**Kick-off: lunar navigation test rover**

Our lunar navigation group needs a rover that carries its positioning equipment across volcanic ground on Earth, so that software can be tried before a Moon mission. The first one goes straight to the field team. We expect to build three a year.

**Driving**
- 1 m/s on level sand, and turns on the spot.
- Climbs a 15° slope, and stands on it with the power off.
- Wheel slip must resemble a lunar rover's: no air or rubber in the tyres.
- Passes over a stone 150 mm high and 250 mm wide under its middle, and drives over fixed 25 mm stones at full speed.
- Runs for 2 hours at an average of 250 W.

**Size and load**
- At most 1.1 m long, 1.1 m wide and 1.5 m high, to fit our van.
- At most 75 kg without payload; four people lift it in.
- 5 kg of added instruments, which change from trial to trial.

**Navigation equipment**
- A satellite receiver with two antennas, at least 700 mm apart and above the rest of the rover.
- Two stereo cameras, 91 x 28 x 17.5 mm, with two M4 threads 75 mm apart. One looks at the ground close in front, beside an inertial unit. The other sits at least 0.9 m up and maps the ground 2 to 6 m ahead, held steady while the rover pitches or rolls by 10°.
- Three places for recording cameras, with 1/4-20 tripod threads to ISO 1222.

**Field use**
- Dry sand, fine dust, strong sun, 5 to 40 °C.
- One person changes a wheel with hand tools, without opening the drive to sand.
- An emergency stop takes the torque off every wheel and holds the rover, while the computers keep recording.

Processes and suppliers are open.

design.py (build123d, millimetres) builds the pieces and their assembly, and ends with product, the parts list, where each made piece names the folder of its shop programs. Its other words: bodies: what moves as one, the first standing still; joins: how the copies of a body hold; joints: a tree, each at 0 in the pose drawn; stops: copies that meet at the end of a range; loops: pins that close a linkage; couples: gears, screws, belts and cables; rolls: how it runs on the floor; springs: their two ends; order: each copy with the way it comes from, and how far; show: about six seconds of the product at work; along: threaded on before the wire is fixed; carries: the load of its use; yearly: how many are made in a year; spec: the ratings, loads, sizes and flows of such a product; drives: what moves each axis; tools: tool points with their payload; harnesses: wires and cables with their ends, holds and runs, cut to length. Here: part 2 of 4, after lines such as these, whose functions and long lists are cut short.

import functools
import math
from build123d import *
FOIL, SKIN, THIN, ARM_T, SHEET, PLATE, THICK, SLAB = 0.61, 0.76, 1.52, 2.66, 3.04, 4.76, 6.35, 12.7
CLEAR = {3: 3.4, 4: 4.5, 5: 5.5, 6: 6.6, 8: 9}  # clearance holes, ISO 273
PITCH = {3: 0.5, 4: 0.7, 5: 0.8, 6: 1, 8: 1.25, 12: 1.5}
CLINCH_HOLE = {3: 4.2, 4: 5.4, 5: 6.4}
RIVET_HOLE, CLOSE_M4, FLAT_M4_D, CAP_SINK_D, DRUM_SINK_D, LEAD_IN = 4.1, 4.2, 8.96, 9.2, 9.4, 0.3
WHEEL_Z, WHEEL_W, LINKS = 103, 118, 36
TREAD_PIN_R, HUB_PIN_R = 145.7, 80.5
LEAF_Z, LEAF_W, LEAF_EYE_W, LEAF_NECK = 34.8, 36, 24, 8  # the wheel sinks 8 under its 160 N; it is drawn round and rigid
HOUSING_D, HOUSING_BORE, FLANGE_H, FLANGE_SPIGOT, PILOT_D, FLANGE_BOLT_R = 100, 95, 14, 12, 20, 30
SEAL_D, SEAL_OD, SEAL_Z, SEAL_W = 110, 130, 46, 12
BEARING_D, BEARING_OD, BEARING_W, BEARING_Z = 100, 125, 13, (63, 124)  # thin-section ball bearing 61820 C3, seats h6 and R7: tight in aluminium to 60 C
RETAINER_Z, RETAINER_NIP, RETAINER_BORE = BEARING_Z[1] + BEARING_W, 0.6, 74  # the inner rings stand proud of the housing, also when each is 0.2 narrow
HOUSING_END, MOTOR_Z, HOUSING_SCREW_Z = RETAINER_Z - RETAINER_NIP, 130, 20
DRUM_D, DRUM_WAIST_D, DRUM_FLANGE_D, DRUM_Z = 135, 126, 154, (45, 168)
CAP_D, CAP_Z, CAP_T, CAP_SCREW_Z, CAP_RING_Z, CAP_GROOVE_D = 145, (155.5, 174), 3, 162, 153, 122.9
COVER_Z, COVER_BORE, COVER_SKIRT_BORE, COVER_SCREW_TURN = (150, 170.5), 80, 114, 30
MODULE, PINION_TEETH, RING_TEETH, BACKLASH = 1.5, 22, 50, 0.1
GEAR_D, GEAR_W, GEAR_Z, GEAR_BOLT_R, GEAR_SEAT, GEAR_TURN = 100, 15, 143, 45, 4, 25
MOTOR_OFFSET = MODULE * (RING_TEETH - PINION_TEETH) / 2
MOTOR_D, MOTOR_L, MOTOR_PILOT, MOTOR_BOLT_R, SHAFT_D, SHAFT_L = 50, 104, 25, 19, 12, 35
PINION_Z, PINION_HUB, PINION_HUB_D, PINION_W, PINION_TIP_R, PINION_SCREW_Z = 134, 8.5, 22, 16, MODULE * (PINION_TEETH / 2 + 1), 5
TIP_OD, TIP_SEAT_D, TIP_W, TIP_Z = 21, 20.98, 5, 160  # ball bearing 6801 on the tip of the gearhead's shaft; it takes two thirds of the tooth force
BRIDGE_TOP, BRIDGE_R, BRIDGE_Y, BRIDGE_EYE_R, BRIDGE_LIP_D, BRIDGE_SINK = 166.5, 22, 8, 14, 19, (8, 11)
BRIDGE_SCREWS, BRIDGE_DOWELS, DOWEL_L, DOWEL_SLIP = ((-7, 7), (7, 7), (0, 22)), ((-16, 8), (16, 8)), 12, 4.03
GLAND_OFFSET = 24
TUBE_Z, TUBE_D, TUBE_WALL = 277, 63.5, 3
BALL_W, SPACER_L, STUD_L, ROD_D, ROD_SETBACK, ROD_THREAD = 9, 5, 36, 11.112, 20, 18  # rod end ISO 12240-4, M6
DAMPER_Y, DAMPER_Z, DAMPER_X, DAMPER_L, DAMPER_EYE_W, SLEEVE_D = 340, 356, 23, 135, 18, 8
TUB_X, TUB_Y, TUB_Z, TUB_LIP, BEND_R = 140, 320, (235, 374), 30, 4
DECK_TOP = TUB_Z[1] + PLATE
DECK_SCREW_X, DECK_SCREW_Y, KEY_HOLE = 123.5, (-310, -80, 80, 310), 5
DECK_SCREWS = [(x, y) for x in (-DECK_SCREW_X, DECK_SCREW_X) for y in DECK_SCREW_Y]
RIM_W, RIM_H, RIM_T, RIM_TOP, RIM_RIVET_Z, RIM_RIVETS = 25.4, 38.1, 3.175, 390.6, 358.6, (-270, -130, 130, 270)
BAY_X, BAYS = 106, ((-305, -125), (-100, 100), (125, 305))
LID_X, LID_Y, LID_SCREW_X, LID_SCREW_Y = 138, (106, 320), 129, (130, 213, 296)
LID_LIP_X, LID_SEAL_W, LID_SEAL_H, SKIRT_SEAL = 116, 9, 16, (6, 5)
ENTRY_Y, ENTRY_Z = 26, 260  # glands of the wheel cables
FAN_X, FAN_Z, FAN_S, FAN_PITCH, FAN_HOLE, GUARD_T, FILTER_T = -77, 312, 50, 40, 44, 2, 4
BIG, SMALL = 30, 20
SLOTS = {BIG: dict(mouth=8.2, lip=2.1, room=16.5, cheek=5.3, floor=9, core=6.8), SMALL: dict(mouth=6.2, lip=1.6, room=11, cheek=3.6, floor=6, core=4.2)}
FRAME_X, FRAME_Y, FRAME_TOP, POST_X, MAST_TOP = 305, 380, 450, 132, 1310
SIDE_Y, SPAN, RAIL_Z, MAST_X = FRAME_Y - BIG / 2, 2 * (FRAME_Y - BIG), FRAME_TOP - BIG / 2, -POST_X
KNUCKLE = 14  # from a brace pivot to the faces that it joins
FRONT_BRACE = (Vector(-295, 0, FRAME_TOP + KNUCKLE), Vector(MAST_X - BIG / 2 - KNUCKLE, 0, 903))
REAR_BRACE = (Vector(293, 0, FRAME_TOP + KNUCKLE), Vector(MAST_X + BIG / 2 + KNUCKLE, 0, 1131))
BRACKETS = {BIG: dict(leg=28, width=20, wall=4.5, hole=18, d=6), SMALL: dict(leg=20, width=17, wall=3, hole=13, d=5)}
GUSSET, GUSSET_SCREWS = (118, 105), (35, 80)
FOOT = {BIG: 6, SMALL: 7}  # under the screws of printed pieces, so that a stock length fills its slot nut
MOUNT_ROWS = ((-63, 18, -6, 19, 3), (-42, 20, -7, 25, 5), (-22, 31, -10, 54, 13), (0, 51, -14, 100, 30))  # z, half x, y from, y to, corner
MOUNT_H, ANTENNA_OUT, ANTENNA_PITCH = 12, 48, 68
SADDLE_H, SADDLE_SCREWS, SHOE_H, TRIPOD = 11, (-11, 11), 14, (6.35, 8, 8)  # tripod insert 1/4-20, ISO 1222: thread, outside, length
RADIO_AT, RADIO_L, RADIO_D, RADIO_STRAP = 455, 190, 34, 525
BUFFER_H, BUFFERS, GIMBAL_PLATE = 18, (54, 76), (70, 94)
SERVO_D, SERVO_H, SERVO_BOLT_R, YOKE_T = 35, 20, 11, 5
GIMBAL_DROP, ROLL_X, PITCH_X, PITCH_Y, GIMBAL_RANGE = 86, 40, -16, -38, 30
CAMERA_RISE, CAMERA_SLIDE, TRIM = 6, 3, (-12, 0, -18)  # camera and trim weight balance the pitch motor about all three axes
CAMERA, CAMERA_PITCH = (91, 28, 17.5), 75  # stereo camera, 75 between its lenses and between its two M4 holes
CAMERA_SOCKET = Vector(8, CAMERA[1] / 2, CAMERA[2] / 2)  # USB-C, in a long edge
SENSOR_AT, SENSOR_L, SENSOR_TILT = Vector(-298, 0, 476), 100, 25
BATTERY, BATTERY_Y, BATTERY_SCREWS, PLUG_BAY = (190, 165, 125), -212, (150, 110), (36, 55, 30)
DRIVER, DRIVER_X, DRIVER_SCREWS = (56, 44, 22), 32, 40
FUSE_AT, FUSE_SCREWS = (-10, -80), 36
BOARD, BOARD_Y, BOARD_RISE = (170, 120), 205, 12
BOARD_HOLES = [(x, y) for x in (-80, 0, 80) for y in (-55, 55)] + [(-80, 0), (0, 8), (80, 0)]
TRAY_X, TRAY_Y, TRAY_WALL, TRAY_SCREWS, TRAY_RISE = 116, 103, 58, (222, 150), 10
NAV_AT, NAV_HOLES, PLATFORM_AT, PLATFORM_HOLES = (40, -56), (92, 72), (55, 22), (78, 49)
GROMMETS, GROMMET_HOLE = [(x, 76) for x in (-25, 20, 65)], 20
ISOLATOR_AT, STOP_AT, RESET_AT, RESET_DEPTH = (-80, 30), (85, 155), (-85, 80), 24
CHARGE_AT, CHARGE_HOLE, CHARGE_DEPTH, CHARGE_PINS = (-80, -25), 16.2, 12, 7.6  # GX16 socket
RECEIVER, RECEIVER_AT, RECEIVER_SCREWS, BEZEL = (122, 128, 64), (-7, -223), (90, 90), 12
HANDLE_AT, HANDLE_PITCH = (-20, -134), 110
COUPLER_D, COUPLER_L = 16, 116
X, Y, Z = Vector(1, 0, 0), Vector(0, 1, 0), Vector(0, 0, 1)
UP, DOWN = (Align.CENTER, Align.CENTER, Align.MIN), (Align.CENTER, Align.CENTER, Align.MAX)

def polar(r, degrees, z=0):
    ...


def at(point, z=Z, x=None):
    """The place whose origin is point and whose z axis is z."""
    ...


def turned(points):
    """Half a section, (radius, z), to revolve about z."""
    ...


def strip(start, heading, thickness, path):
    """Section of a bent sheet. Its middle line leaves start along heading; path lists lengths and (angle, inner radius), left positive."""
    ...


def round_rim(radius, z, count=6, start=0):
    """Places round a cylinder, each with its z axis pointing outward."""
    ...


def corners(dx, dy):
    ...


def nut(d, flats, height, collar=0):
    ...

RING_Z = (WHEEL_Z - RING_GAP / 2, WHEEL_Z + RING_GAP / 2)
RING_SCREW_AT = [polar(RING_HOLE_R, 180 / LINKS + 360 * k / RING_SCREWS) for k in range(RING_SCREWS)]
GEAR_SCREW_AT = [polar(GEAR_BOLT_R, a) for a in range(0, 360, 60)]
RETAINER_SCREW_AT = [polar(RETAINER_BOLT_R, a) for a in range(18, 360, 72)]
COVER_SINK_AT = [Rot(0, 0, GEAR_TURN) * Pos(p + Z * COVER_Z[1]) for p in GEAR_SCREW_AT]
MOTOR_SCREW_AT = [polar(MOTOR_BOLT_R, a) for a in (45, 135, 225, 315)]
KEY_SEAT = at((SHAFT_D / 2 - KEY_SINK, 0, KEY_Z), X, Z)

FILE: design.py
def make_deck():
    with BuildPart() as part:
        with BuildSketch() as outline:
            Rectangle(2 * TUB_X - 1, 2 * FRAME_Y)
            with Locations(*[(0, side * (FRAME_Y + TUB_Y + 4) / 2) for side in (-1, 1)]):
                Rectangle(2 * POST_X + BIG, FRAME_Y - TUB_Y - 4)  # ledges for the frame's posts
            fillet(outline.vertices(), 3)
            for y0, y1 in BAYS:
                with Locations((0, (y0 + y1) / 2)):
                    RectangleRounded(2 * BAY_X, y1 - y0, 6, mode=Mode.SUBTRACT)
            with Locations(*DECK_SCREWS, *corners(CLEVIS_PITCH, 2 * DAMPER_Y)):
                Circle(CLEAR[5] / 2, mode=Mode.SUBTRACT)
            with Locations(*corners(2 * POST_X, 2 * SIDE_Y)):
                Circle(CLEAR[8] / 2, mode=Mode.SUBTRACT)
        extrude(amount=PLATE)
        with Locations(*corners(*TRAY_SCREWS)):
            Hole(2)
    return part.part


CLEVIS_L, CLEVIS_IN, CLEVIS_OUT, CLEVIS_H, CLEVIS_BASE, CLEVIS_PITCH, CLEVIS_GAP = 66, 18, 14, 27, 8, 22, DAMPER_EYE_W


def make_damper_clevis():
    """Origin in the face that lies under the deck."""
    with BuildPart() as part:
        with Locations((0, (CLEVIS_OUT - CLEVIS_IN) / 2)):
            Box(CLEVIS_L, CLEVIS_IN + CLEVIS_OUT, CLEVIS_H, align=DOWN)
        with Locations((0, 0, -CLEVIS_BASE)):
            Box(CLEVIS_L, CLEVIS_GAP, CLEVIS_H, align=DOWN, mode=Mode.SUBTRACT)
        with GridLocations(CLEVIS_PITCH, 0, 2, 1):
            Hole(2.5)
        for y, d in ((CLEVIS_OUT, 6.1), (-CLEVIS_IN, 6)):  # the outer cheek is a close fit, the inner one is tapped
            with Locations(*[at((x, y, DAMPER_Z - TUB_Z[1]), Y) for x in (-DAMPER_X, DAMPER_X)]):
                Hole(d / 2, 10)
    return part.part


RIM_SECTION, RIM_HALF = [(0, 0), (-RIM_W, 0), (-RIM_W, -RIM_T), (-RIM_T, -RIM_T), (-RIM_T, -RIM_H), (0, -RIM_H)], TUB_Y - 4
RIM_RIVET_AT = [at((0, y, RIM_RIVET_Z - RIM_TOP), X) for y in RIM_RIVETS]
RIM_NUT_AT = [Pos(LID_SCREW_X - TUB_X - RIM_T, side * y) for side in (-1, 1) for y in LID_SCREW_Y]
RIM_KEY_AT = [Pos(DECK_SCREW_X - TUB_X - RIM_T, y) for y in DECK_SCREW_Y]  # a key reaches the deck's screws through these


def make_rim_angle():
    """Origin on its outer corner; it runs along y."""
    with BuildPart() as part:
        with BuildSketch(Plane.XZ):
            Polygon(*RIM_SECTION, align=None)
        extrude(amount=RIM_HALF, both=True)
        with Locations(*RIM_RIVET_AT):
            Hole(RIVET_HOLE / 2)
        with Locations(*RIM_NUT_AT):
            Hole(CLINCH_HOLE[4] / 2)
        with Locations(*RIM_KEY_AT):
            Hole(KEY_HOLE / 2)
    return part.part


def lid(holes):
    """As it lies on the right bay, its top in z = 0."""
    with BuildPart() as part:
        extrude(Plane.YZ * strip((LID_Y[0] + 6, -THIN / 2), 0, THIN, [LID_Y[1] - LID_Y[0] - THIN - 8, (-90, 2), 9]), LID_X, both=True)
        extrude(Plane.YZ * strip((LID_Y[0] + 6, -THIN / 2), 180, THIN, [4 - THIN, (90, 2), 9]), LID_LIP_X, both=True)
        for d, x, y in holes + [(CLEAR[4], side * LID_SCREW_X, y) for side in (-1, 1) for y in LID_SCREW_Y]:
            with Locations((x, y)):
                Hole(d / 2)
    return part.part


RECEIVER_FEET = [(RECEIVER_AT[0] + x, RECEIVER_AT[1] + y) for x, y in corners(*RECEIVER_SCREWS)]
HANDLE_FEET = [(HANDLE_AT[0] + side * HANDLE_PITCH / 2, HANDLE_AT[1]) for side in (-1, 1)]


def make_battery_lid():
    return lid([(CLEAR[4], -x, -y) for x, y in RECEIVER_FEET + HANDLE_FEET])


def make_power_lid():
    return lid([(22.3, *STOP_AT)])  # IEC 60947-5-1 hole for a 22 mm button


def make_lid_seal():
    """Stuck under a lid; the deck squeezes it by a quarter, all round the bay."""
    y0, y1 = BAYS[2]
    with BuildPart() as part:
        with BuildSketch(Plane((0, (y0 + y1) / 2, 0))):
            RectangleRounded(2 * (BAY_X + 1 + LID_SEAL_W), y1 - y0 + 2 * (1 + LID_SEAL_W), 6 + LID_SEAL_W)
            RectangleRounded(2 * (BAY_X + 1), y1 - y0 + 2, 6, mode=Mode.SUBTRACT)
        extrude(amount=-LID_SEAL_H)
    return part.part


TRAY_STANDOFFS = [(cx + x, cy + y) for (cx, cy), pitch in ((NAV_AT, NAV_HOLES), (PLATFORM_AT, PLATFORM_HOLES)) for x, y in corners(*pitch)]
ISOLATOR_FEET = [(0, -22), (0, 22)]


def make_computer_tray():
    with BuildPart() as part:
        extrude(Plane.YZ * strip((-TRAY_Y, THIN / 2), 0, THIN, [2 * TRAY_Y - 2, (90, 2), TRAY_WALL - THIN - 2]), TRAY_X, both=True)
        for d, places in ((CLEAR[4], corners(*TRAY_SCREWS)), (CLINCH_HOLE[3], TRAY_STANDOFFS), (GROMMET_HOLE, GROMMETS),
                          (31, [ISOLATOR_AT]), (CHARGE_HOLE, [CHARGE_AT, RESET_AT])):
            with Locations(*places):
                Hole(d / 2)
        with Locations(ISOLATOR_AT), Locations(*ISOLATOR_FEET):
            Hole(CLEAR[4] / 2)
    return part.part


# ---------------------------------------------------------------- frame and arch

def profile_section(size):
    """Outline and bores of a slotted profile."""
    s, h, r = SLOTS[size], size / 2, size / 20
    half = [(h - s["floor"], s["room"] / 2 - s["floor"] + s["cheek"]), (h - s["cheek"], s["room"] / 2), (h - s["lip"], s["room"] / 2),
            (h - s["lip"], s["mouth"] / 2), (h, s["mouth"] / 2), (h, h - r)]
    face = [(x, -y) for x, y in half[::-1]] + half + [(h - 0.3 * r, h - 0.3 * r)]
    outline = [p for turn in (lambda x, y: (x, y), lambda x, y: (-y, x), lambda x, y: (-x, -y), lambda x, y: (y, -x)) for p in (turn(*q) for q in face)]
    return outline, [(s["core"], 0, 0)] + [(3.4, x, y) for x, y in corners(23.2, 23.2) if size == BIG]


END_THREAD = {BIG: (8, 18), SMALL: (5, 12)}


def profile(size, length, tapped_ends=()):
    """It runs from z = 0 to length; tapped_ends: 0 for the start, 1 for the end."""
    outline, bores = profile_section(size)
    with BuildPart() as part:
        with BuildSketch():
            Polygon(*outline, align=None)
            for d, x, y in bores:
                with Locations((x, y)):
                    Circle(d / 2, mode=Mode.SUBTRACT)
        extrude(amount=length)
        for end in tapped_ends:
            with Locations((0, 0, end * length)):
                Hole(END_THREAD[size][0] / 2, END_THREAD[size][1])
    return part.part


def make_long_rail():
    return profile(BIG, 2 * FRAME_X)


def make_cross_rail():
    return profile(BIG, SPAN)


def make_frame_post():
    return profile(BIG, FRAME_TOP - BIG - DECK_TOP, [0])


def make_upright():
    return profile(BIG, MAST_TOP - FRAME_TOP, [1])


def make_crossbar():
    return profile(SMALL, SPAN)


def make_front_brace():
    return profile(SMALL, (FRONT_BRACE[1] - FRONT_BRACE[0]).length - 2 * KNUCKLE, [0, 1])


def make_rear_brace():
    return profile(SMALL, (REAR_BRACE[1] - REAR_BRACE[0]).length - 2 * KNUCKLE, [0, 1])


def make_sensor_bar():
    return profile(SMALL, SENSOR_L, [0, 1])


def hammer_nut(d, length, width, thick, bevel):
    with BuildPart() as part:
        with BuildSketch() as head:
            Rectangle(width, length)
            fillet([v for v in head.vertices() if v.X * v.Y > 0], 0.45 * width)
        extrude(amount=-thick)
        revolve(turned([(0, 0), (length / 2, 0), (length / 2, bevel - thick), (length / 2 - bevel, -thick), (0, -thick)]), Axis.Z, mode=Mode.INTERSECT)
        with BuildSketch() as neck:
            Rectangle(width, width)
            fillet([v for v in neck.vertices() if v.X * v.Y > 0], 0.45 * width)
        extrude(amount=1.3)
        Hole(d / 2)
    return part.part


def make_large_slot_nut(d):
    return hammer_nut(d, 16, 7.8, 4.2, 1.8)


def make_small_slot_nut(d):
    return hammer_nut(d, 10.4, 5.8, 3.1, 1.2)


def corner_bracket(leg, width, wall, hole, d):
    """Its legs lie along x and z."""
    with BuildPart() as part:
        with BuildSketch(Plane.XZ):
            Polygon((0, 0), (leg, 0), (leg, wall), (wall, leg), (0, leg), align=None)
        extrude(amount=width / 2, both=True)
        with Locations((wall, 0, wall)):
            Box(leg, width - 5, leg, align=(Align.MIN, Align.CENTER, Align.MIN), mode=Mode.SUBTRACT)
        with Locations(at((hole, 0, 0)), at((0, 0, hole), X)):
            Hole(CLEAR[d] / 2, wall)
    return part.part


def make_large_bracket():
    return corner_bracket(**BRACKETS[BIG])


def make_small_bracket():
    return corner_bracket(**BRACKETS[SMALL])


def pivot_half(width, gap, boss=0):
    """Origin on the pivot, which lies along y; the base is at z = -KNUCKLE. boss thickens the tapped cheek."""
    with BuildPart() as part:
        with BuildSketch(Plane.XZ.offset(-width / 2)):
            Circle(7)
            Polygon((-7, 0), (-7, -KNUCKLE), (7, -KNUCKLE), (7, 0), align=None)
        extrude(amount=width + boss)
        with Locations((0, 0, 4 - KNUCKLE)):
            Box(20, gap, 20, align=UP, mode=Mode.SUBTRACT)
        Hole(CLEAR[5] / 2)
        with Locations(at((0, 0, 0), Y)):
            Hole(2.5)
        with Locations(at((0, -7.5, 0), Y)):
            Cylinder(2.6, 20, align=UP, mode=Mode.SUBTRACT)
    return part.part


def make_pivot_fork():
    return pivot_half(SMALL, 15, 5)


def make_pivot_tongue():
    return pivot_half(15, 10)


def make_end_cap():
    with BuildPart() as part:
        with BuildSketch():
            RectangleRounded(BIG, BIG, 2)
        extrude(amount=3)
        Cylinder(SLOTS[BIG]["core"] / 2 + 0.04, 7, align=DOWN)
    return part.part


def make_gusset():
    """Its legs lie along x and z."""
    with BuildPart() as part:
        with BuildSketch(Plane.XZ):
            Polygon((0, 0), (GUSSET[0], 0), (GUSSET[0], 4), (4, GUSSET[1]), (0, GUSSET[1]), align=None)
        extrude(amount=SMALL / 2, both=True)
        with BuildSketch(Plane.XZ):  # a channel between two webs takes the screws
            Polygon((FOOT[BIG], FOOT[SMALL]), (GUSSET[0], FOOT[SMALL]), (FOOT[BIG], GUSSET[1]), align=None)
        extrude(amount=6, both=True, mode=Mode.SUBTRACT)
        with Locations(*[at(X * s) for s in GUSSET_SCREWS], *[at(Z * s, X) for s in GUSSET_SCREWS]):
            Hole(CLEAR[5] / 2, 8)
    return part.part


def make_antenna_mount():
    """Origin in the top of the upright; it flares outward, along +y."""
    with BuildPart() as part:
        for z, half, y0, y1, corner in MOUNT_ROWS:
            with BuildSketch(Plane((0, (y0 + y1) / 2, z))):
                RectangleRounded(2 * half, y1 - y0, corner)
        loft()
        extrude(part.faces().sort_by(Axis.Z)[-1], MOUNT_H)
        Box(BIG + 0.4, BIG + 0.4, 70, align=DOWN, mode=Mode.SUBTRACT)
        with Locations((0, 0, MOUNT_H)):
            CounterBoreHole(CLEAR[8] / 2, 7.5, 5)
            with Locations(*[(side * ANTENNA_PITCH / 2, ANTENNA_OUT) for side in (-1, 1)]):
                Hole(2.5, 9)  # heat-set inserts M4
    return part.part


def make_insert(d):
    with BuildPart() as part:
        Cylinder((d + 1) / 2, {3: 4, 4: 6}[d], align=DOWN)
        Hole(d / 2)
    return part.part


def make_satellite_antenna():
    with BuildPart() as part:
        with BuildSketch():
            RectangleRounded(58, 58, 18)
        extrude(amount=21, taper=10)
        fillet(part.edges().group_by(Axis.Z)[-1], 7)
        with BuildSketch():
            SlotOverall(82, 20)
        extrude(amount=4)
        with Locations(at((22, 16, 6), X)):
            Cylinder(3.5, 28, align=UP)
        with GridLocations(ANTENNA_PITCH, 0, 2, 1):
            Hole(CLEAR[4] / 2)
    return part.part


def make_tripod_insert():
    with BuildPart() as part:
        Cylinder(TRIPOD[1] / 2, TRIPOD[2], align=DOWN)
        Hole(TRIPOD[0] / 2)
    return part.part


def make_camera_saddle():
    """The foot for a recording camera's stalk, astride the front rail and screwed to its rear face."""
    with BuildPart() as part:
        with BuildSketch(Plane.XZ) as side:
            with Locations((0, SADDLE_H)):
                Rectangle(BIG + 2 * FOOT[BIG], 35, align=(Align.CENTER, Align.MAX))
            chamfer(side.vertices().group_by(Axis.Y)[-1], 4)
            with Locations((BIG / 2, 0)):
                Rectangle(BIG + 0.4, BIG, align=(Align.MAX, Align.MAX), mode=Mode.SUBTRACT)
        extrude(amount=20, both=True)
        with Locations((0, 0, SADDLE_H)):
            Hole(TRIPOD[1] / 2, TRIPOD[2] + 1)
        with Locations(*[at((BIG / 2, y, -BIG / 2), X) for y in SADDLE_SCREWS]):
            Hole(CLEAR[5] / 2, FOOT[BIG])
    return part.part


def make_camera_shoe():
    """The foot for a recording camera's stalk, on the middle crossbar, out of the antennas' view."""
    with BuildPart() as part:
        with BuildSketch():
            RectangleRounded(36, 70, 5)
        extrude(amount=FOOT[SMALL])
        with BuildSketch():
            RectangleRounded(36, 34, 5)
        extrude(amount=SHOE_H)
        with Locations((0, 0, SHOE_H)):
            Hole(TRIPOD[1] / 2, TRIPOD[2] + 1)
        with GridLocations(0, 52, 1, 2):
            Hole(CLEAR[5] / 2)
    return part.part


def make_whip_aerial():
    """Its foot runs along x; the whip leans toward +x."""
    with BuildPart() as part:
        with BuildSketch():
            with Locations((8, 0)):
                SlotOverall(32, 14)
        extrude(amount=3)
        Cylinder(5, 18, align=UP)
        with Locations((0, 0, 18)):
            Sphere(5.5)
        with Locations(at((0, 0, 18), (math.sin(math.radians(36)), 0, math.cos(math.radians(36))))):
            Cone(4.6, 3, 85, align=UP)
        with Locations((17, 0)):
            Hole(CLEAR[5] / 2, 4)
    return part.part


def make_radio():
    """It runs along z, with its folding aerial at the top."""
    r = RADIO_D / 2
    with BuildPart() as part:
        revolve(turned([(0, 0), (9, 0), (14, 6), (14, 38), (r, 42), (r, RADIO_L - 40), (9, RADIO_L - 22), (7, RADIO_L), (0, RADIO_L)]), Axis.Z)
        with Locations((0, 0, RADIO_L)):
            Sphere(7.5)
        with Locations(at((0, 0, RADIO_L), (-0.36, 0.2, 0.9))):
            Cone(6, 4, 92, align=UP)
    return part.part


def band(points, width, circles=()):
    """A strap drawn tight round a polygon and some circles."""
    with BuildPart() as part:
        with BuildSketch():
            for grow, mode in ((1, Mode.ADD), (0, Mode.SUBTRACT)):
                with BuildSketch(mode=mode):
                    Polygon(*points, align=None)
                    if grow:
                        offset(amount=grow)
                    for y, r in circles:
                        with Locations((0, y)):
                            Circle(r + grow)
        extrude(amount=width / 2, both=True)
    return part.part


COAX, BUNDLE = 2.85, 5.8


def land(size, d):
    """Where a strap presses a cable of that diameter on the profile, beside the slot."""
    return 0.64 * d - size / 2


def round_profile(size, d=BUNDLE):
    h = size / 2
    return [(-h, -h), (h, -h), (h, h), (land(size, d) + 0.1 * d, h + d), (land(size, d) - 0.4 * d, h + d), (-h, h)]


def make_coax_strap():
    return band(round_profile(SMALL, COAX), 16)


def make_brace_strap():
    return band(round_profile(SMALL), 16)


def make_rail_strap():
    return band(round_profile(BIG), 14)


def make_radio_strap():
    centre = Vector(0, -(SMALL + RADIO_D) / 2)
    return band([tuple(centre + polar(RADIO_D / 2 - 0.02, a))[:2] for a in (169, 11)] + round_profile(SMALL, COAX)[2:], 45, [(centre.Y, RADIO_D / 2)])


def make_axle_tie():
    big, small, drop = TUBE_D / 2, COUPLER_D / 2, (TUBE_D + COUPLER_D) / 2
    lean = math.degrees(math.asin((big - small) / drop))
    points = [polar(big - 0.02, 180 + lean), polar(small - 0.02, 180 + lean) - Y * drop, polar(small - 0.02, -lean) - Y * drop, polar(big - 0.02, -lean)]
    with BuildPart() as part:
        add(band([tuple(p)[:2] for p in points], 7.6, [(0, big), (-drop, small)]))
        with Locations((0, big + 3.5)):
            Box(10, 6, 11)
    return part.part


def make_axle_coupler():
    with BuildPart() as part:
        Cylinder(COUPLER_D / 2, COUPLER_L, rotation=(90, 0, 0))
        with Locations(*[at((0, side * ENTRY_Y, 0), -X) for side in (-1, 1)]):
            Cylinder(5, 18, align=UP)
    return part.part


CHEEK_W, CHEEK_FOOT = 20, 31


def make_sensor_cheek():
    """Origin on the sensor bar's axis in its end face, z outward, y up."""
    drop = SENSOR_AT.Z - FRAME_TOP
    with BuildPart() as part:
        with BuildSketch():
            Circle(17)
            Rectangle(26, drop, align=(Align.CENTER, Align.MAX))
        extrude(amount=CHEEK_W)
        with Locations((0, -drop, 0)):
            Box(34, FOOT[BIG], CHEEK_FOOT + 9, align=(Align.CENTER, Align.MIN, Align.MIN))
        with Locations((0, 0, CHEEK_W)):
            CounterBoreHole(CLEAR[5] / 2, 5.5, 10)
        with Locations(*[at((side * (SENSOR_AT.X + FRAME_X - BIG / 2), -drop, CHEEK_FOOT), Y) for side in (-1, 1)]):
            Hole(CLEAR[5] / 2, 7)
    return part.part


IMU_FEET, SENSOR_PLATE_T, SENSOR_CAMERA_Y = [(-19, -3), (19, -3)], FOOT[SMALL], 29


def make_sensor_plate():
    """Its back lies on the sensor bar; y is up."""
    with BuildPart() as part:
        with BuildSketch():
            with Locations((0, 13)):
                RectangleRounded(94, 58, 8)
        extrude(amount=SENSOR_PLATE_T)
        with GridLocations(70, 0, 2, 1):
            Hole(CLEAR[5] / 2)
        with Locations((0, SENSOR_CAMERA_Y)), GridLocations(CAMERA_PITCH, 0, 2, 1):
            Hole(CLEAR[4] / 2)
        with Locations(*IMU_FEET):
            Hole(2)  # heat-set inserts M3
    return part.part


def make_stereo_camera():
    """Its back lies in z = 0, and it looks along z."""
    with BuildPart() as part:
        with BuildSketch():
            RectangleRounded(*CAMERA[:2], 6)
        extrude(amount=CAMERA[2])
        chamfer(part.edges().group_by(Axis.Z)[-1], 1)
        with GridLocations(CAMERA_PITCH, 0, 2, 1):
            Hole(2, 7)
        with Locations((0, 0, CAMERA[2])), GridLocations(CAMERA_PITCH / 2, 0, 3, 1):
            Hole(4, 1.5)
        with BuildSketch(Plane(at(CAMERA_SOCKET, Y))):
            SlotOverall(8.4, 2.6)
        extrude(amount=-6.5, mode=Mode.SUBTRACT)
    return part.part


def make_inertial_unit():
    with BuildPart() as part:
        Box(46, 24, 2.5, align=UP)
        Box(30, 24, 11, align=UP)
        with Locations(*[(x, 0) for x, _ in IMU_FEET]):
            Hole(CLEAR[3] / 2)
    return part.part


# ---------------------------------------------------------------- gimbal

SERVO_SCREW_AT = [polar(SERVO_BOLT_R, a) for a in (60, 180, 300)]
YAW_Z = -2 * SHEET - BUFFER_H
# Each motor's place: its base lies in z = 0 and its rotor's face in z = SERVO_H
YAW, ROLL, TILT = at((0, 0, YAW_Z), -Z), at((ROLL_X, 0, -GIMBAL_DROP), -X, Z), at((PITCH_X, PITCH_Y, -GIMBAL_DROP), Y)
CRADLE_Y = PITCH_Y + SERVO_H
CAMERA_AT = Vector(PITCH_X + 9, CRADLE_Y + YOKE_T + 2 + CAMERA_SLIDE + CAMERA[0] / 2, CAMERA_RISE - GIMBAL_DROP)
TRIM_AT = Vector(PITCH_X, 0, -GIMBAL_DROP) + Vector(TRIM)


def gimbal_plate(holes):
    with BuildPart() as part:
        with BuildSketch():
            RectangleRounded(*GIMBAL_PLATE, 8)
            with Locations((-GIMBAL_PLATE[0] / 2 - 18, 0), (GIMBAL_PLATE[0] / 2 + 18, 0)):
                Circle(30, mode=Mode.SUBTRACT)
            for d, x, y in holes + [(CLEAR[3], x, y) for x, y in corners(*BUFFERS)]:
                with Locations((x, y)):
                    Circle(d / 2, mode=Mode.SUBTRACT)
        extrude(amount=SHEET)
    return part.part


def make_gimbal_top_plate():
    return gimbal_plate([(CLEAR[5], 0, y) for y in (-30, 30)])


def make_gimbal_base_plate():
    return gimbal_plate([(CLEAR[3], p.X, p.Y) for p in SERVO_SCREW_AT] + [(12, 0, y) for y in (-30, 30)])  # the large holes pass the top plate's screws


def make_rubber_buffer():
    with BuildPart() as part:
        Cylinder(4, BUFFER_H, align=DOWN)
        with Locations((0, 0, 0), (0, 0, -BUFFER_H)):
            Hole(1.5, 6)
    return part.part


def make_gimbal_motor():
    with BuildPart() as part:
        revolve(turned([(0, 0), (SERVO_D / 2, 0), (SERVO_D / 2, 8), (13, 8), (13, 14), (0, 14)]), Axis.Z)
        with Locations(*SERVO_SCREW_AT):
            Hole(1.5, 6)
    return part.part


def make_gimbal_rotor():
    r = SERVO_D / 2
    with BuildPart() as part:
        revolve(turned([(0, 14.1), (13.05, 14.1), (13.05, 8.4), (r, 8.4), (r, SERVO_H - 1), (r - 1, SERVO_H), (0, SERVO_H)]), Axis.Z)
        with Locations(*[p + Z * SERVO_H for p in SERVO_SCREW_AT]):
            Hole(1.5, 4.5)
    return part.part


def yoke(driven_by, carries, web, width):
    """An arm from one motor's rotor to the next one's base."""
    with BuildPart() as part:
        extrude(web, width / 2, both=True)
        for pad in (driven_by * Pos(0, 0, SERVO_H + YOKE_T / 2), carries * Pos(0, 0, -YOKE_T / 2)):
            with Locations(pad):
                Cylinder(SERVO_D / 2, YOKE_T)
                with Locations(*SERVO_SCREW_AT):
                    Hole(CLEAR[3] / 2, YOKE_T)
    return part.part


def make_yaw_arm():
    top = YAW_Z - SERVO_H
    return yoke(YAW, ROLL, Plane.XZ * strip((0, top - YOKE_T / 2), 0, YOKE_T, [ROLL_X - 8, (-90, 8), GIMBAL_DROP + top - YOKE_T - 8]), 28)


def make_roll_arm():
    back = ROLL_X - SERVO_H
    return yoke(ROLL, TILT, Plane.XY.offset(-GIMBAL_DROP) * strip((back - YOKE_T / 2, 0), -90, YOKE_T, [-PITCH_Y - 8, (-90, 8), back - YOKE_T - 8 - PITCH_X]), 28)


def make_camera_cradle():
    with BuildPart() as part:
        with Locations((CAMERA_AT.X, CRADLE_Y, CAMERA_AT.Z)):
            Box(YOKE_T, CAMERA_AT.Y + CAMERA[0] / 2 - CRADLE_Y, CAMERA[1], align=(Align.MIN, Align.MIN, Align.CENTER))
        with Locations(TILT * Pos(0, 0, SERVO_H + YOKE_T / 2)):
            Cylinder(SERVO_D / 2, YOKE_T)
            with Locations(*SERVO_SCREW_AT):
                Hole(CLEAR[3] / 2, YOKE_T)
        back, under = CAMERA_AT.X + YOKE_T, CAMERA_AT.Z - CAMERA[1] / 2
        with BuildSketch(Plane.XZ.offset(-TRIM_AT.Y)):  # a foot reaches forward under the camera
            Polygon((TRIM_AT.X - 6, TRIM_AT.Z), (back, TRIM_AT.Z), (back, under), (CAMERA_AT.X, under), (CAMERA_AT.X, under - 1), (TRIM_AT.X - 6, under - 1), align=None)
        extrude(amount=6, both=True)
        with Locations(TILT * Pos(0, 0, SERVO_H + YOKE_T)), Locations(*SERVO_SCREW_AT):
            Cylinder(3.3, CAMERA[0], align=UP, mode=Mode.SUBTRACT)  # room for the screws and their key
        with Locations(TRIM_AT):
            Hole(2.5, 9)  # heat-set insert M4
        with BuildSketch(Plane(at(CAMERA_AT, X))), GridLocations(CAMERA_PITCH, 0, 2, 1):
            SlotCenterToCenter(2 * CAMERA_SLIDE, CLEAR[4])  # the camera slides to trim the roll
        extrude(amount=YOKE_T, mode=Mode.SUBTRACT)
    return part.part


def make_trim_weight():
    """Screwed home, it brings the centre of mass just under the pitch and roll axes, so that the camera hangs level when the motors are off."""
    with BuildPart() as part:
        revolve(turned([(0, -6), (2, -6), (2, 0), (3, 0), (3, 9), (5.5, 9), (6.5, 10), (6.5, 21), (5.5, 22), (0, 22)]), Axis.Z)
    return part.part


# ---------------------------------------------------------------- electrics

def unit(size, feet, d, corner=3, blocks=()):
    """A bought box that stands on z = 0 with tapped holes in its base; blocks: (x, y, length, width, height) on its top."""
    with BuildPart() as part:
        with BuildSketch():
            RectangleRounded(*size[:2], corner)
        extrude(amount=size[2])
        for x, y, *block in blocks:
            with Locations((x, y, size[2])):
                Box(*block, align=UP)
        with Locations(*feet):
            Hole(d / 2, 10)
    return part.part


def in_line(pitch):
    return [(-pitch / 2, 0), (pitch / 2, 0)]


def make_battery():
    """Its two sockets lie in bays at the top corners, where a hand reaches them once the lid is off."""
    case = unit(BATTERY, corners(*BATTERY_SCREWS), 6, 8)
    with BuildPart() as part:
        add(case)
        with Locations((0, BATTERY[1] / 2, BATTERY[2])), GridLocations(BATTERY[0] - PLUG_BAY[0], 0, 2, 1):
            Box(*PLUG_BAY, align=(Align.CENTER, Align.MAX, Align.MAX), mode=Mode.SUBTRACT)
    return part.part


def make_charge_socket():
    """Its flange lies under the panel."""
    with BuildPart() as part:
        revolve(turned([(0, -7.5), (8, -7.5), (8, -2.5), (9.5, -2.5), (9.5, 0), (8, 0), (8, 11.5), (6.6, 11.5), (6.6, 1), (0, 1)]), Axis.Z)
        with Locations((0, 0, -CHARGE_DEPTH)), GridLocations(CHARGE_PINS, 0, 2, 1):
            Cylinder(1, 20, align=UP)
    return part.part


def make_charge_nut():
    return nut(16, 18, 2)


def make_motor_driver():
    return unit(DRIVER, in_line(DRIVER_SCREWS), 4, blocks=[(-8, 0, 28, 10, 8)])


def make_main_fuse():
    return unit((56, 26, 24), in_line(FUSE_SCREWS), 4)


USB_PORTS, WIFI_PORTS = [(-40, -21), (-40, -7), (-40, 7), (-40, 21), (40, -20)], [(42, 2), (42, 18)]
NAV_LAN, NAV_POWER, PLATFORM_LAN, PLATFORM_BUS = (22, 29), (-15, 31), (-22, 0), (12, 20)


def make_navigation_computer():
    fins = [(x, -10, 2, 44, 24) for x in range(-24, 25, 6)] + [(0, -10, 52, 46, 8)]
    ports = [(*p, 15, 7, 14) for p in USB_PORTS] + [(*p, 6, 6, 10) for p in WIFI_PORTS] + [(*NAV_LAN, 16, 16, 16), (*NAV_POWER, 9, 9, 10)]
    return unit((100, 80, 1.6), corners(*NAV_HOLES), 3.2, blocks=fins + ports)


def make_platform_computer():
    return unit((85, 56, 1.6), corners(*PLATFORM_HOLES), 3.2, blocks=[(*PLATFORM_LAN, 16, 16, 16), (*PLATFORM_BUS, 15, 6, 7), (6, -4, 15, 15, 6), (26, -4, 11, 14, 1.5)])


def make_power_board():
    with BuildPart() as part:
        Box(*BOARD, 1.6, align=UP)
        with Locations(*BOARD_HOLES):
            Hole(1.6)
    return part.part


def standoff(length):
    with BuildPart() as part:
        Cylinder(CLINCH_HOLE[3] / 2, length, align=UP)
        Hole(1.5)
    return part.part


def make_board_standoff():
    return standoff(BOARD_RISE)


def make_tray_standoff():
    return standoff(TRAY_RISE)


def make_grommet():
    r = GROMMET_HOLE / 2
    with BuildPart() as part:
        revolve(turned([(r - 2.5, -2), (r + 2, -2), (r + 2.5, 0), (r, 0), (r, THIN), (r + 2.5, THIN), (r + 2, THIN + 2), (r - 2.5, THIN + 2)]), Axis.Z)
    return part.part


def make_isolator():
    with BuildPart() as part:
        with BuildSketch():
            SlotOverall(56, 36, rotation=90)
        extrude(amount=8)
        revolve(turned([(0, -30), (15, -30), (15, 8), (11, 8), (11, 40), (5, 40), (5, 25), (0, 25)]), Axis.Z)
        with Locations(*ISOLATOR_FEET):
            Hole(2)
    return part.part


def make_isolator_key():
    with BuildPart() as part:
        with Locations((0, 0, 25)):
            Cylinder(5, 45, align=UP)
        with BuildSketch(Plane.XZ):
            with Locations((-6, 70)):
                RectangleRounded(34, 18, 5)
        extrude(amount=3, both=True)
    return part.part


def make_stop_button():
    with BuildPart() as part:
        revolve(turned([(0, -45), (10, -45), (10, -13), (11, -13), (11, 0), (20, 0), (20, 1.5), (14.5, 1.5), (14.5, 10), (6, 10), (6, 2), (0, 2)]), Axis.Z)
    return part.part


def make_stop_knob():
    with BuildPart() as part:
        revolve(turned([(0, 6), (6, 6), (6, 14), (14, 14), (15, 16), (15, 24), (11, 28), (0, 29)]), Axis.Z)
    return part.part


def make_stop_nut():
    return nut(22, 27, 6)


def make_reset_button():
    with BuildPart() as part:
        revolve(turned([(0, -RESET_DEPTH), (7, -RESET_DEPTH), (7, -14), (8, -14), (8, 0), (9, 0), (9, 1), (8, 2), (6, 2), (6, -4), (0, -4)]), Axis.Z)
    return part.part


def make_reset_cap():
    with BuildPart() as part:
        Cylinder(6, 5)
        chamfer(part.edges().group_by(Axis.Z)[-1], 0.4)
    return part.part

def make_fan_filter():
    with BuildPart() as part:
        with BuildSketch():
            RectangleRounded(FAN_S, FAN_S, 4)
            with Locations(*corners(FAN_PITCH, FAN_PITCH)):
                Circle(CLEAR[4] / 2, mode=Mode.SUBTRACT)
        extrude(amount=FILTER_T)
    return part.part


def make_fan_guard():
    with BuildPart() as part:
        with BuildSketch():
            RectangleRounded(FAN_S, FAN_S, 4)
            for y in range(-18, 19, 6):
                with Locations((0, y)):
                    Rectangle(2 * math.sqrt((FAN_HOLE / 2) ** 2 - y ** 2), 4.8, mode=Mode.SUBTRACT)
            with Locations(*corners(FAN_PITCH, FAN_PITCH)):
                Circle(CLEAR[4] / 2, mode=Mode.SUBTRACT)
        extrude(amount=GUARD_T)
    return part.part


def make_fan():
    with BuildPart() as part:
        with BuildSketch():
            RectangleRounded(FAN_S, FAN_S, 4)
            Circle(23.5, mode=Mode.SUBTRACT)
            Circle(12.5)
            with Locations(*corners(FAN_PITCH, FAN_PITCH)):
                Circle(2, mode=Mode.SUBTRACT)
        extrude(amount=10)
        with Locations((0, 0, 5)), PolarLocations(18, 7):
            Box(13, 11, 0.8, rotation=(40, 0, 0))
    return part.part


BEZEL_SCREWS = [Vector(0, y, RECEIVER[2] / 2 + z) for y, z in corners(RECEIVER[1] - 14, RECEIVER[2] - 16)]


def receiver_section(length, grow):
    _, width, height = RECEIVER
    with BuildPart() as part:
        with BuildSketch(Plane.YZ) as section:
            Rectangle(width + 2 * grow, height + grow, align=(Align.CENTER, Align.MIN))
            chamfer(section.vertices(), 6)
        extrude(amount=length / 2, both=True)
    return part.part


def make_receiver():
    with BuildPart() as part:
        add(receiver_section(RECEIVER[0], 0))
        with Locations((0, 0, RECEIVER[2])):
            Box(RECEIVER[0], RECEIVER[1] - 28, 2, mode=Mode.SUBTRACT)
        with Locations(*[(0, side * RECEIVER[1] / 2, z) for side in (-1, 1) for z in (20, 32, 44)]):
            Box(RECEIVER[0], 2, 2, mode=Mode.SUBTRACT)
        with Locations(*corners(*RECEIVER_SCREWS)):
            Hole(2, 10)
        with PolarLocations(RECEIVER[0] / 2, 2), Locations(*[at(p, X) for p in BEZEL_SCREWS]):
            Hole(1.5, 10)
    return part.part


def make_receiver_bezel():
    with BuildPart() as part:
        add(receiver_section(BEZEL, 1.5))
        with Locations(at((BEZEL / 2, 0, RECEIVER[2] / 2), X)):
            Cylinder(10, 2, align=UP)
        with Locations(*[at(p + X * BEZEL / 2, X) for p in BEZEL_SCREWS]):
            CounterBoreHole(CLEAR[3] / 2, 3.2, 3)
    return part.part


def make_lid_handle():
    with BuildPart() as part:
        extrude(Plane.XZ * strip((-HANDLE_PITCH / 2, 0), 90, 12, [18, (-90, 8), HANDLE_PITCH - 28, (-90, 8), 18]), 9, both=True)
        with Locations(*in_line(HANDLE_PITCH)):
            Hole(2, 10)
    return part.part


# ---------------------------------------------------------------- list of pieces

BAR, SHEET_ALU, STAINLESS = "aluminium 6061-T6", "aluminium 5052-H32", "stainless steel 304"
PIECES = {}


def made(material, finish, *names, **more):
    for name in names:
        PIECES[name] = {"folder": name.lower().replace(" ", "_"), "material": material, "finish": finish, **more}


def bought(name, sold_as, material=None, finish=None, grams=None, **more):
    given = {"material": material, "finish": finish, "grams": grams}
    PIECES[name] = {"bought": sold_as, **{k: v for k, v in given.items() if v}, **more}


def tapped(d, points, way, depth):
    return [{"male": False, "d": d, "pitch": PITCH[d], "from": Vector(p), "to": Vector(p) + way * depth} for p in points]


def fastener(kind, d, length):
    """The name of a stainless socket screw."""
    name = f"{kind} screw M{d}x{length}"
    bought(name, f"{dict(Cap='ISO4762', Button='ISO7380', Flat='ISO10642', Set='ISO4026')[kind]} M{d}x{length}", STAINLESS, "stainless steel")
    return name


made(STAINLESS, "stainless steel", "Tread link", "Rod bracket", "Ball spacer", "Bearing retainer", "Upper rod", "Lower rod", "Push rod")
made("stainless spring steel 301", "blackened steel", "Spring leaf", flexible=True)
made(STAINLESS, "stainless steel", "Tread pin", "Hub pin", set=True)
made(BAR, "aluminium", "Anchor ring", "Hub drum", "Hub cap", "Inner spacer", "Drive housing", "Drive flange", "Drop plate", "Axle tube", "Tube flange", "Ball post",
     "Crank block", "Ear block", "Side rail", "Deck", "Damper clevis", "Rim angle", "Gear cover", "Pinion bridge", "Wheel post")
made("alloy steel 42CrMo4", "steel", "Pinion")
made("mild steel S235", "black paint", "Crank shaft", "Long arm", "Short arm", "Arm web")
made("spring steel", "black paint", "Coil spring")
made(SHEET_ALU, "aluminium", "Tub", "Left wall", "Right wall", "Corner cover")
made("foam", "black rubber", "Lid seal")
bought("Jam nut", "ISO4035 M6")
bought("Lock nut", "ISO7040 M6")
bought("Gland nut", "ISO4035 M12x1.5")
bought("Clinch nut M4", "CLINCH M4")
bought("Clinch nut M5", "CLINCH M5")
bought("Cable gland", "GLAND M12", finish="nickel")
bought("Cap O ring", "ORING 122.5x1.5")
bought("Dowel", f"ISO2338 4x{DOWEL_L}")
bought("Blind rivet", "blind rivet ISO 15977, 4 x 10", "aluminium", "aluminium", 0.8, set=True)
bought("Long blind rivet", "blind rivet ISO 15977, 4 x 12", "aluminium", "aluminium", 0.9, set=True)
bought("Skirt seal", "self-adhesive EPDM sponge tape 6 x 5", "foam", "black rubber", 1)
ROD_END = "lined spherical rod end SA6, ISO 12240-4, M6 stud, 6 kN"
bought("Rod end eye", ROD_END, "zinc steel", "zinc steel", 13.6, threads=[{"male": True, "d": 6, "pitch": 1, "from": [0, 0, -STUD_L], "to": [0, 0, -14]}])
bought("Rod end ball", ROD_END, "bearing steel", "chrome", 5.4)
bought("Crank bush", "flanged plain bush 10 x 12 x 7, flange 18, plastic", "filled pa6 with solid lubricant", "dark grey plastic", 0.56)
for ring, grams in (("inner", 145), ("outer", 160)):
    bought(f"Bearing {ring} ring", "thin section ball bearing 61820-2RS C3, 100 x 125 x 13, sealed, 18.3 kN", "bearing steel", "ground steel", grams)
    bought(f"Tip bearing {ring} ring", "BEARING 6801")
bought("Hub seal", "rotary shaft seal 110 x 130 x 12, type AS with dust lip, nbr", "rubber NBR", "black rubber", 90)
bought("Wear sleeve", "thin-wall flanged wear sleeve for a 110 shaft, stainless, hard-faced to 55 HRC and plunge ground", "stainless steel", "ground steel", 18)
bought("Ring gear", "stock internal gear, module 1.5, 50 teeth, 100 x 15, steel C45, ordered with six M4 holes", "steel C45", "blackened steel", 385,
       threads=tapped(4, [p + Z * GEAR_W for p in GEAR_SCREW_AT], -Z, GEAR_W))
GEARMOTOR = ("brushless gear motor 50 mm, 24 V 170 W 8.2 A 3700 rpm, 21:1 planetary head for 15 N m and 600 N radial, 8.3 N m, "
             "0.4 N m spring-applied brake, absolute encoder with RS-485 output")
bought("Gearmotor", GEARMOTOR, "steel", "black paint", 1020, threads=tapped(4, MOTOR_SCREW_AT, -Z, 8))
bought("Gearmotor shaft", GEARMOTOR, "steel", "ground steel", 45)
bought("Shaft key", "parallel key DIN6885 A 4 x 4 x 20, steel C45", "steel C45", "bright steel", 2.4)
DAMPER = "oil damper for a coil spring, 152 between eyes, 34 stroke, with its own end stops"
bought("Damper body", DAMPER, "aluminium", "aluminium", 75, threads=[{"male": True, "d": 22, "pitch": 1, "from": [0, 0, 22], "to": [0, 0, 50]}])
bought("Spring collar", "notched spring collar M22 x 1", "aluminium", "aluminium", 6, threads=[{"male": False, "d": 22, "pitch": 1, "from": [0, 0, 0], "to": [0, 0, -6]}])
bought("Damper rod", DAMPER, "steel", "blackened steel", 55)
bought("Eye sleeve", "hardened mounting sleeve for a damper eye, 8 x 18, for M6", "steel", "ground steel", 3)

made("aluminium 6063-T6", "aluminium", "Long rail", "Cross rail", "Frame post", "Upright", "Crossbar", "Front brace", "Rear brace", "Sensor bar")
made(SHEET_ALU, "aluminium", "Battery lid", "Power lid")
made(SHEET_ALU, "dark grey paint", "Computer tray")
made(SHEET_ALU, "black paint", "Gimbal top plate", "Gimbal base plate")
made("ASA", "black plastic", "Gusset", "Antenna mount", "Sensor cheek", "Sensor plate")
made("ASA", "dark grey plastic", "Camera saddle", "Camera shoe")
made("PA12", "black plastic", "Yaw arm", "Roll arm", "Camera cradle", "Bump ring")
made("FR4", "green plastic", "Power board")
for name, slot, d, depth, grams in (("Large", 8, 6, 4.2, 3.2), ("Large", 8, 5, 4.2, 3.5), ("Small", 6, 5, 3.1, 1)):
    bought(f"{name} slot nut M{d}", f"quarter-turn T-slot nut, slot {slot}, M{d}", "mild steel", "zinc steel", grams, threads=tapped(d, [(0, 0, 1.3)], -Z, 1.3 + depth))
bought("Large bracket", "die-cast corner bracket 28 x 28 x 20 for profile 30", "aluminium", "aluminium", 16)
bought("Small bracket", "die-cast corner bracket 20 x 20 x 17 for profile 20", "aluminium", "aluminium", 7)
PIVOT = "pivot joint for profile 20, die-cast zinc"
bought("Pivot fork", PIVOT, "zinc", "aluminium", 21, threads=tapped(5, [(0, -7.5, 0)], -Y, 7.5))
bought("Pivot tongue", PIVOT + ", inner half", "zinc", "aluminium", 11)
bought("End cap", "push-in end cap for profile 30 x 30", "PA6", "black plastic", 3)
bought("Insert M3", "INSERT M3x4")
bought("Insert M4", "INSERT M4x6")
bought("Tripod insert", "brass heat-set insert 1/4-20 x 8", "brass", "brass", 1.3, threads=[{"male": False, "d": TRIPOD[0], "pitch": 1.27, "from": [0, 0, 0], "to": [0, 0, -TRIPOD[2]]}])
bought("Board standoff", f"STANDOFF M3x{BOARD_RISE}")
bought("Tray standoff", f"STANDOFF M3x{TRAY_RISE}")
bought("Grommet", "open grommet for a 20 hole in 1.5 sheet", "rubber", "black rubber", 1.5)
bought("Brace strap", "hook-and-loop strap 16 wide", "fabric", "black fabric", 1)
bought("Coax strap", "short hook-and-loop strap 16 wide", "fabric", "black fabric", 1)
bought("Rail strap", "hook-and-loop strap 14 wide", "fabric", "black fabric", 1)
bought("Radio strap", "hook-and-loop strap 45 wide", "fabric", "dark grey fabric", 4)
bought("Axle tie", "black nylon cable tie, 7.6 wide", "PA6", "black plastic", 3, flexible=True)
bought("Axle coupler", "moulded cable coupler: two screened hybrid push-pull sockets, three 15 A and seven 3 A contacts, each with its lead", "brass", "nickel", 70)
bought("Satellite antenna", "active multi-band GNSS patch antenna, 3.3 V 15 mA, with coaxial lead", "ASA", "dark grey plastic", 150)
bought("Whip aerial", "2.4 and 5 GHz whip aerial on a screw foot, with coaxial lead", "ABS", "black plastic", 15)
bought("Radio", "outdoor USB radio modem, 5 V 2.5 W, with folding aerial", "ASA", "white plastic", 160)
bought("Stereo camera", "stereo depth camera, 75 mm baseline, USB-C, 5 V 3 W", "aluminium", "black paint", 61, threads=tapped(4, in_line(CAMERA_PITCH), Z, 7))
bought("Inertial unit", "inertial measurement unit with USB lead, 5 V 0.3 W", "aluminium", "red paint", 18)
bought("Rubber buffer", "rubber mount 8 x 18, tapped M3 at both ends", "rubber NR", "black rubber", 2, threads=tapped(3, [(0, 0, 0)], -Z, 6) + tapped(3, [(0, 0, -BUFFER_H)], Z, 6))
SERVO = "direct-drive brushless gimbal servo motor 35 mm, 18 to 30 V, 0.4 A, 0.1 N m, with bearings, magnetic encoder and CAN driver"
bought("Gimbal motor", SERVO, "steel", "black paint", 48, threads=tapped(3, SERVO_SCREW_AT, Z, 6))
bought("Gimbal rotor", SERVO, "steel", "black paint", 32, threads=tapped(3, [p + Z * SERVO_H for p in SERVO_SCREW_AT], -Z, 4.5))
bought("Trim weight", "gimbal counterweight 16 g on an M4 stud", "steel", "blackened steel", 16, threads=[{"male": True, "d": 4, "pitch": 0.7, "from": [0, 0, 0], "to": [0, 0, -6]}])
bought("Battery", "lithium-ion battery 25.2 V 30 Ah, 60 A, with protection board, thermistor and a one-way charge port fused at 7.5 A", "ABS", "blue plastic", 4500, threads=tapped(6, corners(*BATTERY_SCREWS), Z, 10))
GX16 = "GX aviation connector, 16 mm panel socket, 2 pins, 125 V, 7 A"
bought("Charge socket", GX16, "zinc", "nickel", 11.7, threads=[{"male": True, "d": 16, "pitch": 1, "from": [0, 0, 0], "to": [0, 0, 11.5]}])
bought("Charge nut", "panel nut M16 x 1", "brass", "nickel", 1.4, threads=[{"male": False, "d": 16, "pitch": 1, "from": [0, 0, 0], "to": [0, 0, 2]}])
bought("Motor driver", "brushless servo controller 10 to 50 V, 12 A, 24 A peak, CAN, RS-485 encoder input, and a 24 V safe-torque-off input that also feeds its brake output",
       "aluminium", "black paint", 90, threads=tapped(4, in_line(DRIVER_SCREWS), Z, 10))
bought("Main fuse", "fuse holder with screw terminals and MIDI fuse 50 A 32 V", "PA6", "black plastic", 45, threads=tapped(4, in_line(FUSE_SCREWS), Z, 10))
bought("Navigation computer", "single-board navigation computer with heat sink and Wi-Fi, 12 V 20 W", "FR4", "green plastic", 170)
bought("Platform computer", "single-board platform computer with CAN, 5 V 6 W", "FR4", "green plastic", 45)
ISOLATOR = "battery isolator switch 48 V 100 A with red key and M4 inserts"
bought("Isolator", ISOLATOR, "PA6", "black plastic", 90, threads=tapped(4, ISOLATOR_FEET, Z, 8))
bought("Isolator key", ISOLATOR, "PA6", "red plastic", 8)
STOP = "compact latching emergency stop switch 22 mm, 30 mm head, 2 NC, 30 V 6 A"
bought("Stop button", STOP, "PA6", "yellow plastic", 30, threads=[{"male": True, "d": 22, "pitch": 1.5, "from": [0, 0, 0], "to": [0, 0, -13]}])
bought("Stop knob", STOP, "PA6", "red plastic", 10)
bought("Stop nut", "panel fixing ring M22 x 1.5", "PA6", "black plastic", 2, threads=[{"male": False, "d": 22, "pitch": 1.5, "from": [0, 0, 0], "to": [0, 0, 6]}])
bought("Fan", "fan 50 x 10, 12 V 1 W, with M4 inserts", "PBT-GF30", "black plastic", 24, threads=tapped(4, corners(FAN_PITCH, FAN_PITCH), Z, 10))
bought("Fan guard", "finger guard 50 x 50", "PA6", "black plastic", 3)
bought("Fan filter", "dust filter 50 x 50: open-cell mat in a plastic frame", "PA6", "black plastic", 4)
bought("Vent filter", "self-adhesive open-cell filter mat, 4 thick", "foam", "black fabric", 0.2)
RESET = "momentary push button switch 16 mm, 1 NO, 36 V 3 A, with a green 24 V lamp"
bought("Reset button", RESET, "brass", "nickel", 14, threads=[{"male": True, "d": 16, "pitch": 1, "from": [0, 0, 0], "to": [0, 0, -14]}])
bought("Reset cap", RESET, "PC", "green plastic", 1)
GNSS = "dual-antenna satellite receiver in a profile case, USB, 5 V 4 W"
bought("Receiver", GNSS, "aluminium", "#9aa0ab paint", 800, threads=tapped(4, corners(*RECEIVER_SCREWS), Z, 10)
       + [hole for way in (X, -X) for hole in tapped(3, [p + way * RECEIVER[0] / 2 for p in BEZEL_SCREWS], -way, 10)])
bought("Receiver bezel", "die-cast end cover of the receiver's profile case", "zinc", "dark grey paint", 120)
bought("Lid handle", "bridge handle, 110 between M4 inserts", "PA6", "grey plastic", 40, threads=tapped(4, in_line(HANDLE_PITCH), Z, 10))


# ---------------------------------------------------------------- where each copy goes, and in what order

PLACES, BODIES = {}, {"chassis": []}
JOINS, JOINTS, LOOPS, COUPLES, SPRINGS, DRIVES, WHEELS, STOPS, HARNESSES = [], [], [], [], [], [], [], [], []


class Bench:
    """Puts copies in a frame of its own and notes the steps."""

    def __init__(self, frame=Location(), body="chassis", steps=None):
        self.frame, self.body, self.steps = frame, body, [] if steps is None else steps

    def on(self, frame=Location(), body=None):
        """Goes on with the same steps, in another frame or body."""
        return Bench(self.frame * frame, body or self.body, self.steps)

    def aside(self, frame=Location(), body=None):
        """Starts a group."""
        return Bench(self.frame * frame, body or self.body)

    def point(self, p):
        return (self.frame * Location(Vector(p))).position

    def way(self, v):
        return Vector(*[round(c, 9) for c in self.point(v) - self.frame.position])

    def copy(self, piece, place=Location(), body=None):
        PLACES.setdefault(piece, []).append(self.frame * place)
        name = f"{piece}-{len(PLACES[piece])}"
        BODIES.setdefault(body or self.body, []).append(name)
        return name

    def step(self, names, way=Z, travel=40, path=None, **more):
        move = {"path": [self.way(leg) for leg in path]} if path else {"from": self.way(way), "travel": travel}
        self.steps.append({"put": list(names), **move, **more})
        return names

    def put(self, piece, place=Location(), way=None, travel=40, body=None, path=None):
        """One copy; it comes along its own z unless a way is given."""
        return self.step([self.copy(piece, place, body)], Plane(place).z_dir if way is None else way, travel, path)[0]

    def each(self, piece, places, way=None, travel=40, body=None):
        """Many copies; those that come the same way share a step."""
        names, ways = [self.copy(piece, place, body) for place in places], {}
        for name, place in zip(names, places):
            ways.setdefault(tuple(round(c, 6) for c in (Plane(place).z_dir if way is None else way)), []).append(name)
        for along, some in ways.items():
            self.step(some, along, travel)
        return names

    def screws(self, kind, d, length, places, body=None, travel=None):
        return self.each(fastener(kind, d, length), places, travel=travel or length + 2, body=body)

    def fit(self, name, group, way=Z, travel=60, path=None):
        self.steps.append({"group": name, "steps": group.steps})
        self.step(["@" + name], way, travel, path)

    def joint(self, name, kind, on, moves, point, axis, **more):
        JOINTS.append({"name": name, "type": kind, "on": on, "moves": moves, "at": self.point(point), "axis": self.way(axis), **more})


def join(how, first, *others):
    JOINS.extend([other, first, how] for other in others)


def strap(bench, piece, place, *held):
    name = bench.copy(piece, place)
    bench.steps.append({"put": [name], "in_place": "tied"})
    JOINS.extend([name, other, "tie"] for other in held)
    return name


def sunk(countersink):
    """How far an M4 countersunk head lies under the mouth of its hole."""
    return (countersink - FLAT_M4_D) / 2


def sided(v, side):
    return Vector(v.X, side * v.Y, v.Z)


# Screws of wheels, hubs and suspension that have no lock nut go in with thread locker, which also seals their holes.
def build_wheel(wheel):
    """Bump ring, leaves, posts, rings and tread, on a centring jig: a unit that comes off the closed hub."""
    wheel.put("Bump ring", Pos(0, 0, WHEEL_Z))
    stations = [Rot(0, 0, 360 * k / LINKS) for k in range(LINKS)]
    for side, flip in ((1, 0), (-1, 180)):  # the two rows slant opposite ways, so that torque is carried both ways
        wheel.each("Spring leaf", [s * Pos(0, 0, WHEEL_Z + side * LEAF_Z) * Rot(flip, 0, 0) for s in stations], Z * side, 60)
    rings = [wheel.put("Anchor ring", at(Z * RING_Z[1]))]
    wheel.each("Wheel post", [Pos(p + Z * WHEEL_Z) for p in RING_SCREW_AT], -Z, 110)
    wheel.screws("Button", 4, 12, [Pos(p + Z * (RING_Z[1] + SHEET)) for p in RING_SCREW_AT])
    rings.insert(0, wheel.put("Anchor ring", at(Z * RING_Z[0], -Z)))
    join("stake", rings[0], *wheel.each("Hub pin", [s * Pos(HUB_PIN_R, 0, WHEEL_Z) for s in stations], travel=130))
    links = wheel.each("Tread link", [s * Rot(0, 0, 180 / LINKS) * at((TREAD_PIN_R * math.cos(math.pi / LINKS), 0, WHEEL_Z), X, Z) for s in stations], travel=20)
    tread_pins = wheel.each("Tread pin", [s * Pos(TREAD_PIN_R, 0, WHEEL_Z) for s in stations], travel=130)
    for link, pin in zip(links, tread_pins):
        join("stake", link, pin)
    return links


def build_hub(hub, name):
    """A hub drive with its wheel: z runs outward from the drop plate, y is up."""
    turning, rotor, centre = name + " wheel", name + " pinion", Vector(0, -MOTOR_OFFSET, 0)
    housing = hub.put("Drive housing")
    join("press", housing, hub.put("Wear sleeve", travel=110), *hub.each("Dowel", [Pos(*p, HOUSING_END - DOWEL_L / 2) for p in BRIDGE_DOWELS]))
    unit = hub.step([hub.copy("Gearmotor", Pos(centre + Z * MOTOR_Z)), hub.copy("Gearmotor shaft", at(centre + Z * MOTOR_Z, Z, Y), rotor)], -Z, 160)
    hub.screws("Flat", 4, 12, [Pos(centre + p + Z * (HOUSING_END - sunk(CAP_SINK_D))) for p in MOTOR_SCREW_AT])
    hub.put("Shaft key", at(centre + Z * MOTOR_Z, Z, Y) * KEY_SEAT, travel=10, body=rotor)
    pinion = hub.put("Pinion", at(centre + Z * PINION_Z, Z, Y), body=rotor)
    hub.screws("Set", 4, 5, [at(centre + Vector(-SHAFT_D / 2 - 5, 0, PINION_Z + PINION_SCREW_Z), -X)], rotor)
    support, tip = hub.aside(), Pos(centre + Z * TIP_Z)
    bridge = support.put("Pinion bridge", Pos(0, 0, BRIDGE_TOP))
    join("press", bridge, support.step([support.copy("Tip bearing outer ring", tip), support.copy("Tip bearing inner ring", tip, rotor)], -Z)[0])
    hub.fit(bridge, support)
    hub.screws("Cap", 4, 25, [Pos(*p, BRIDGE_TOP - BRIDGE_SINK[1]) for p in BRIDGE_SCREWS])
    hub.put("Drive flange", way=-Z)  # with flange sealant on its spigot
    hub.screws("Button", 4, 10, round_rim(HOUSING_D / 2, HOUSING_SCREW_Z))
    gland = hub.put("Cable gland", at((0, -GLAND_OFFSET, 0), -Z))

    def bearing(bench, z, way):
        """The outer ring is pressed in with retaining compound."""
        return bench.step([bench.copy("Bearing outer ring", Pos(0, 0, z), turning), bench.copy("Bearing inner ring", Pos(0, 0, z), hub.body)], way, 60)[0]

    clocked = Rot(0, 0, 180 / LINKS)  # one link lies flat on the ground
    shell = hub.aside(clocked, turning)
    drum = shell.put("Hub drum")
    join("press", drum, bearing(shell, BEARING_Z[0], -Z), shell.put("Hub seal", Pos(0, 0, SEAL_Z), -Z))
    hub.fit(drum, shell, Z, 130)
    hub.put("Inner spacer", Pos(0, 0, BEARING_Z[0] + BEARING_W), travel=110)
    join("press", drum, bearing(hub, BEARING_Z[1], Z))
    hub.put("Bearing retainer", Pos(0, 0, RETAINER_Z))
    hub.screws("Button", 4, 10, [Pos(p + Z * (RETAINER_Z + SHEET)) for p in RETAINER_SCREW_AT])
    closure = hub.aside(clocked, turning)
    cover = closure.put("Gear cover")
    gear = closure.put("Ring gear", Pos(0, 0, GEAR_Z) * Rot(0, 0, GEAR_TURN + 240), -Z)
    closure.screws("Flat", 4, 20, [place * Pos(0, 0, -sunk(CAP_SINK_D)) for place in COVER_SINK_AT])
    closure.put("Cap O ring", Pos(0, 0, CAP_RING_Z), -Z)
    hub.fit(cover, closure)  # the teeth are packed with lithium EP grease
    outer, wheel = hub.on(clocked, turning), hub.aside(clocked, turning)
    outer.screws("Flat", 4, 12, round_rim(DRUM_D / 2 - sunk(DRUM_SINK_D), CAP_SCREW_Z, start=COVER_SCREW_TURN))
    links = build_wheel(wheel)
    hub.fit(turning, wheel, Z, 130)
    outer.screws("Button", 4, 20, [at(p + Z * DRUM_Z[0], -Z) for p in RING_SCREW_AT])
    outer.put("Hub cap")
    outer.screws("Flat", 4, 16, round_rim(CAP_D / 2 - sunk(CAP_SINK_D), CAP_SCREW_Z))
    across = Z * hub.way(Z).Y
    hub.joint(turning, "hinge", hub.body, turning, Z * WHEEL_Z, across)
    hub.joint(rotor, "hinge", hub.body, rotor, centre + Z * MOTOR_Z, across)
    COUPLES.append({"follows": rotor, "drive": turning, "ratio": RING_TEETH / PINION_TEETH, "between": [pinion, gear]})
    # 3700 rpm through 47.7:1 gives 1.2 m/s. A turn on the spot asks 13 to 17 N m; the driver limits the current to 11.5 A, or 25 N m.
    DRIVES.append({"joint": turning, "by": unit, "rated": 18, "peak": 25, "speed": 460, "brake": True})
    WHEELS.append([turning, *links])
    return {"motor": unit[0], "gland": gland}
